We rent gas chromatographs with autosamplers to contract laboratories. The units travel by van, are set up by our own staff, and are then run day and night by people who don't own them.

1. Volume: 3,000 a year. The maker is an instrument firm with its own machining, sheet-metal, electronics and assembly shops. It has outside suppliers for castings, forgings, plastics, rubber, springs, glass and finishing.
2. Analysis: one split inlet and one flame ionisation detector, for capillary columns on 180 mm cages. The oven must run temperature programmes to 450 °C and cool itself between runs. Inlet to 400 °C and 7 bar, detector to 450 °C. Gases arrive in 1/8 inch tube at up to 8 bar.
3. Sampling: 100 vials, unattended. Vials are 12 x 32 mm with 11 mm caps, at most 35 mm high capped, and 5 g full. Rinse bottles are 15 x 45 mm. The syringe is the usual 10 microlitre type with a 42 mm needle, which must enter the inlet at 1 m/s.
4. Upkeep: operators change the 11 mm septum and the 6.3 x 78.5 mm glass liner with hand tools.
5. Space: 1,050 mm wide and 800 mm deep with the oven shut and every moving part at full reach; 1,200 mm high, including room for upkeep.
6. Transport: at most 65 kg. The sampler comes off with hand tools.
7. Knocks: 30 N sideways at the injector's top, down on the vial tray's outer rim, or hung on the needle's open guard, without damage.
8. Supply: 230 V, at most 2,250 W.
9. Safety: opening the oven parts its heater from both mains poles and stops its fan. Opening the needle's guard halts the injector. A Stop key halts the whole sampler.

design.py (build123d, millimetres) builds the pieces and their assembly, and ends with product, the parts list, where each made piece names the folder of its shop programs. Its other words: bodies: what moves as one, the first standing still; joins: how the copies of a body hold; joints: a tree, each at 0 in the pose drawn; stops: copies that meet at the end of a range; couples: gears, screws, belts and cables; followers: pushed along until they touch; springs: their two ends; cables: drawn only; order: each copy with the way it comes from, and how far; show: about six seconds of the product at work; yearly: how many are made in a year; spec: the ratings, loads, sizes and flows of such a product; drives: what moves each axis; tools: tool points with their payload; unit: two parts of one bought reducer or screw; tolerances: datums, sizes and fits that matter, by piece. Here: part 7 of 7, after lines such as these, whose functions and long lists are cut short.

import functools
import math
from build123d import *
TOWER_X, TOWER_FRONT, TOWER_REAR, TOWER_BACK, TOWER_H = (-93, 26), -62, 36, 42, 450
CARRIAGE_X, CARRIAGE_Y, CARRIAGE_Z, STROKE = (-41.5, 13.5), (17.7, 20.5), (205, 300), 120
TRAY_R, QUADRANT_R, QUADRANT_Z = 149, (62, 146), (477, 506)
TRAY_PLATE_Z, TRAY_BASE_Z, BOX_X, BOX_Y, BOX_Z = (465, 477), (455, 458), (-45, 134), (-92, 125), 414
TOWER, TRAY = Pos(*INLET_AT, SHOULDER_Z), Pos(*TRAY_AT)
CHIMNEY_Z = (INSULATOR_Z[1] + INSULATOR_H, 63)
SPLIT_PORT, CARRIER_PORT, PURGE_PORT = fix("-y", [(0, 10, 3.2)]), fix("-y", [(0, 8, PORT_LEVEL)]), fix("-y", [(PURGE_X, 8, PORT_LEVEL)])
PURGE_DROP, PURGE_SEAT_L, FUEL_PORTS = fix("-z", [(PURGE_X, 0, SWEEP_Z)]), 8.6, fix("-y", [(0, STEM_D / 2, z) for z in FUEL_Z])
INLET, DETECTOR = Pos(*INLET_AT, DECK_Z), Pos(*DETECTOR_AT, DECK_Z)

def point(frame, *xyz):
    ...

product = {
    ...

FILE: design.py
    "show": [
        {"move": {"swing": 22, "reach": 35}, "seconds": 0.5}, {"move": {"lift": -40}, "seconds": 0.4}, {"move": {"lift": 0}, "seconds": 0.4},
        {"move": {"swing": 128.6, "reach": 60, "turret": -11}, "seconds": 1}, {"move": {"reach": 116}, "seconds": 0.5}, {"move": {"lift": -52}, "seconds": 0.4},
        {"move": {"swing": 125}, "seconds": 0.3}, {"move": {"lift": 0}, "seconds": 0.4},
        {"move": {"reach": 30}, "seconds": 0.5}, {"move": {"turret": -180, "swing": 60}, "seconds": 0.6}, {"move": {"carriage": -39}, "seconds": 0.3}, {"move": {"plunger": 30}, "seconds": 0.4},
        {"move": {"carriage": 0}, "seconds": 0.3}, {"move": {"turret": 0, "swing": 0, "reach": 0}, "seconds": 0.6}, {"move": {"carriage": -STROKE}, "seconds": 0.2}, {"move": {"plunger": 0}, "seconds": 0.2},
        {"move": {"carriage": 0}, "seconds": 0.2}, {"move": {"fan": 720, "flaps": 60}, "seconds": 0.5},
    ],
    "spec": {
        "grams": 55000,  # about 49 kg of mainframe, and 3 kg each of tower and tray
        "volts": 230, "watts": 2250, "hot": {"Oven heater-1": 450, "Cartridge heater-1": 400, "Cartridge heater-2": 450},
        "loads": [{"in": "Inlet body-1", "bar": 7}, {"in": "Manifold-1", "bar": 8},
                  {"on": "Tower shell-1", "newtons": 30, "way": [1, 0, 0], "at": point(TOWER, TOWER_X[0], 0, TOWER_H - 10)},
                  {"on": "Tray plate-1", "newtons": 30, "way": [0, 0, -1], "at": point(TRAY, 1 - TRAY_R, 20, TRAY_PLATE_Z[1])}],
        "flows": [
            {"of": "helium", "bar": 7, "in": point(INLET * CARRIER_PORT[0], 0, 0, -1), "out": point(INLET * SPLIT_PORT[0], 0, 0, -1)},
            {"of": "hydrogen", "bar": 0.1, "in": point(DETECTOR * FUEL_PORTS[0], 0, 0, -1), "out": point(DETECTOR, 0, 0, CHIMNEY_Z[1] - 2)},
            {"of": "air", "bar": 0.1, "in": point(DETECTOR * FUEL_PORTS[1], 0, 0, -1), "out": point(DETECTOR, 0, 0, CHIMNEY_Z[1] - 2)}],
    },
}
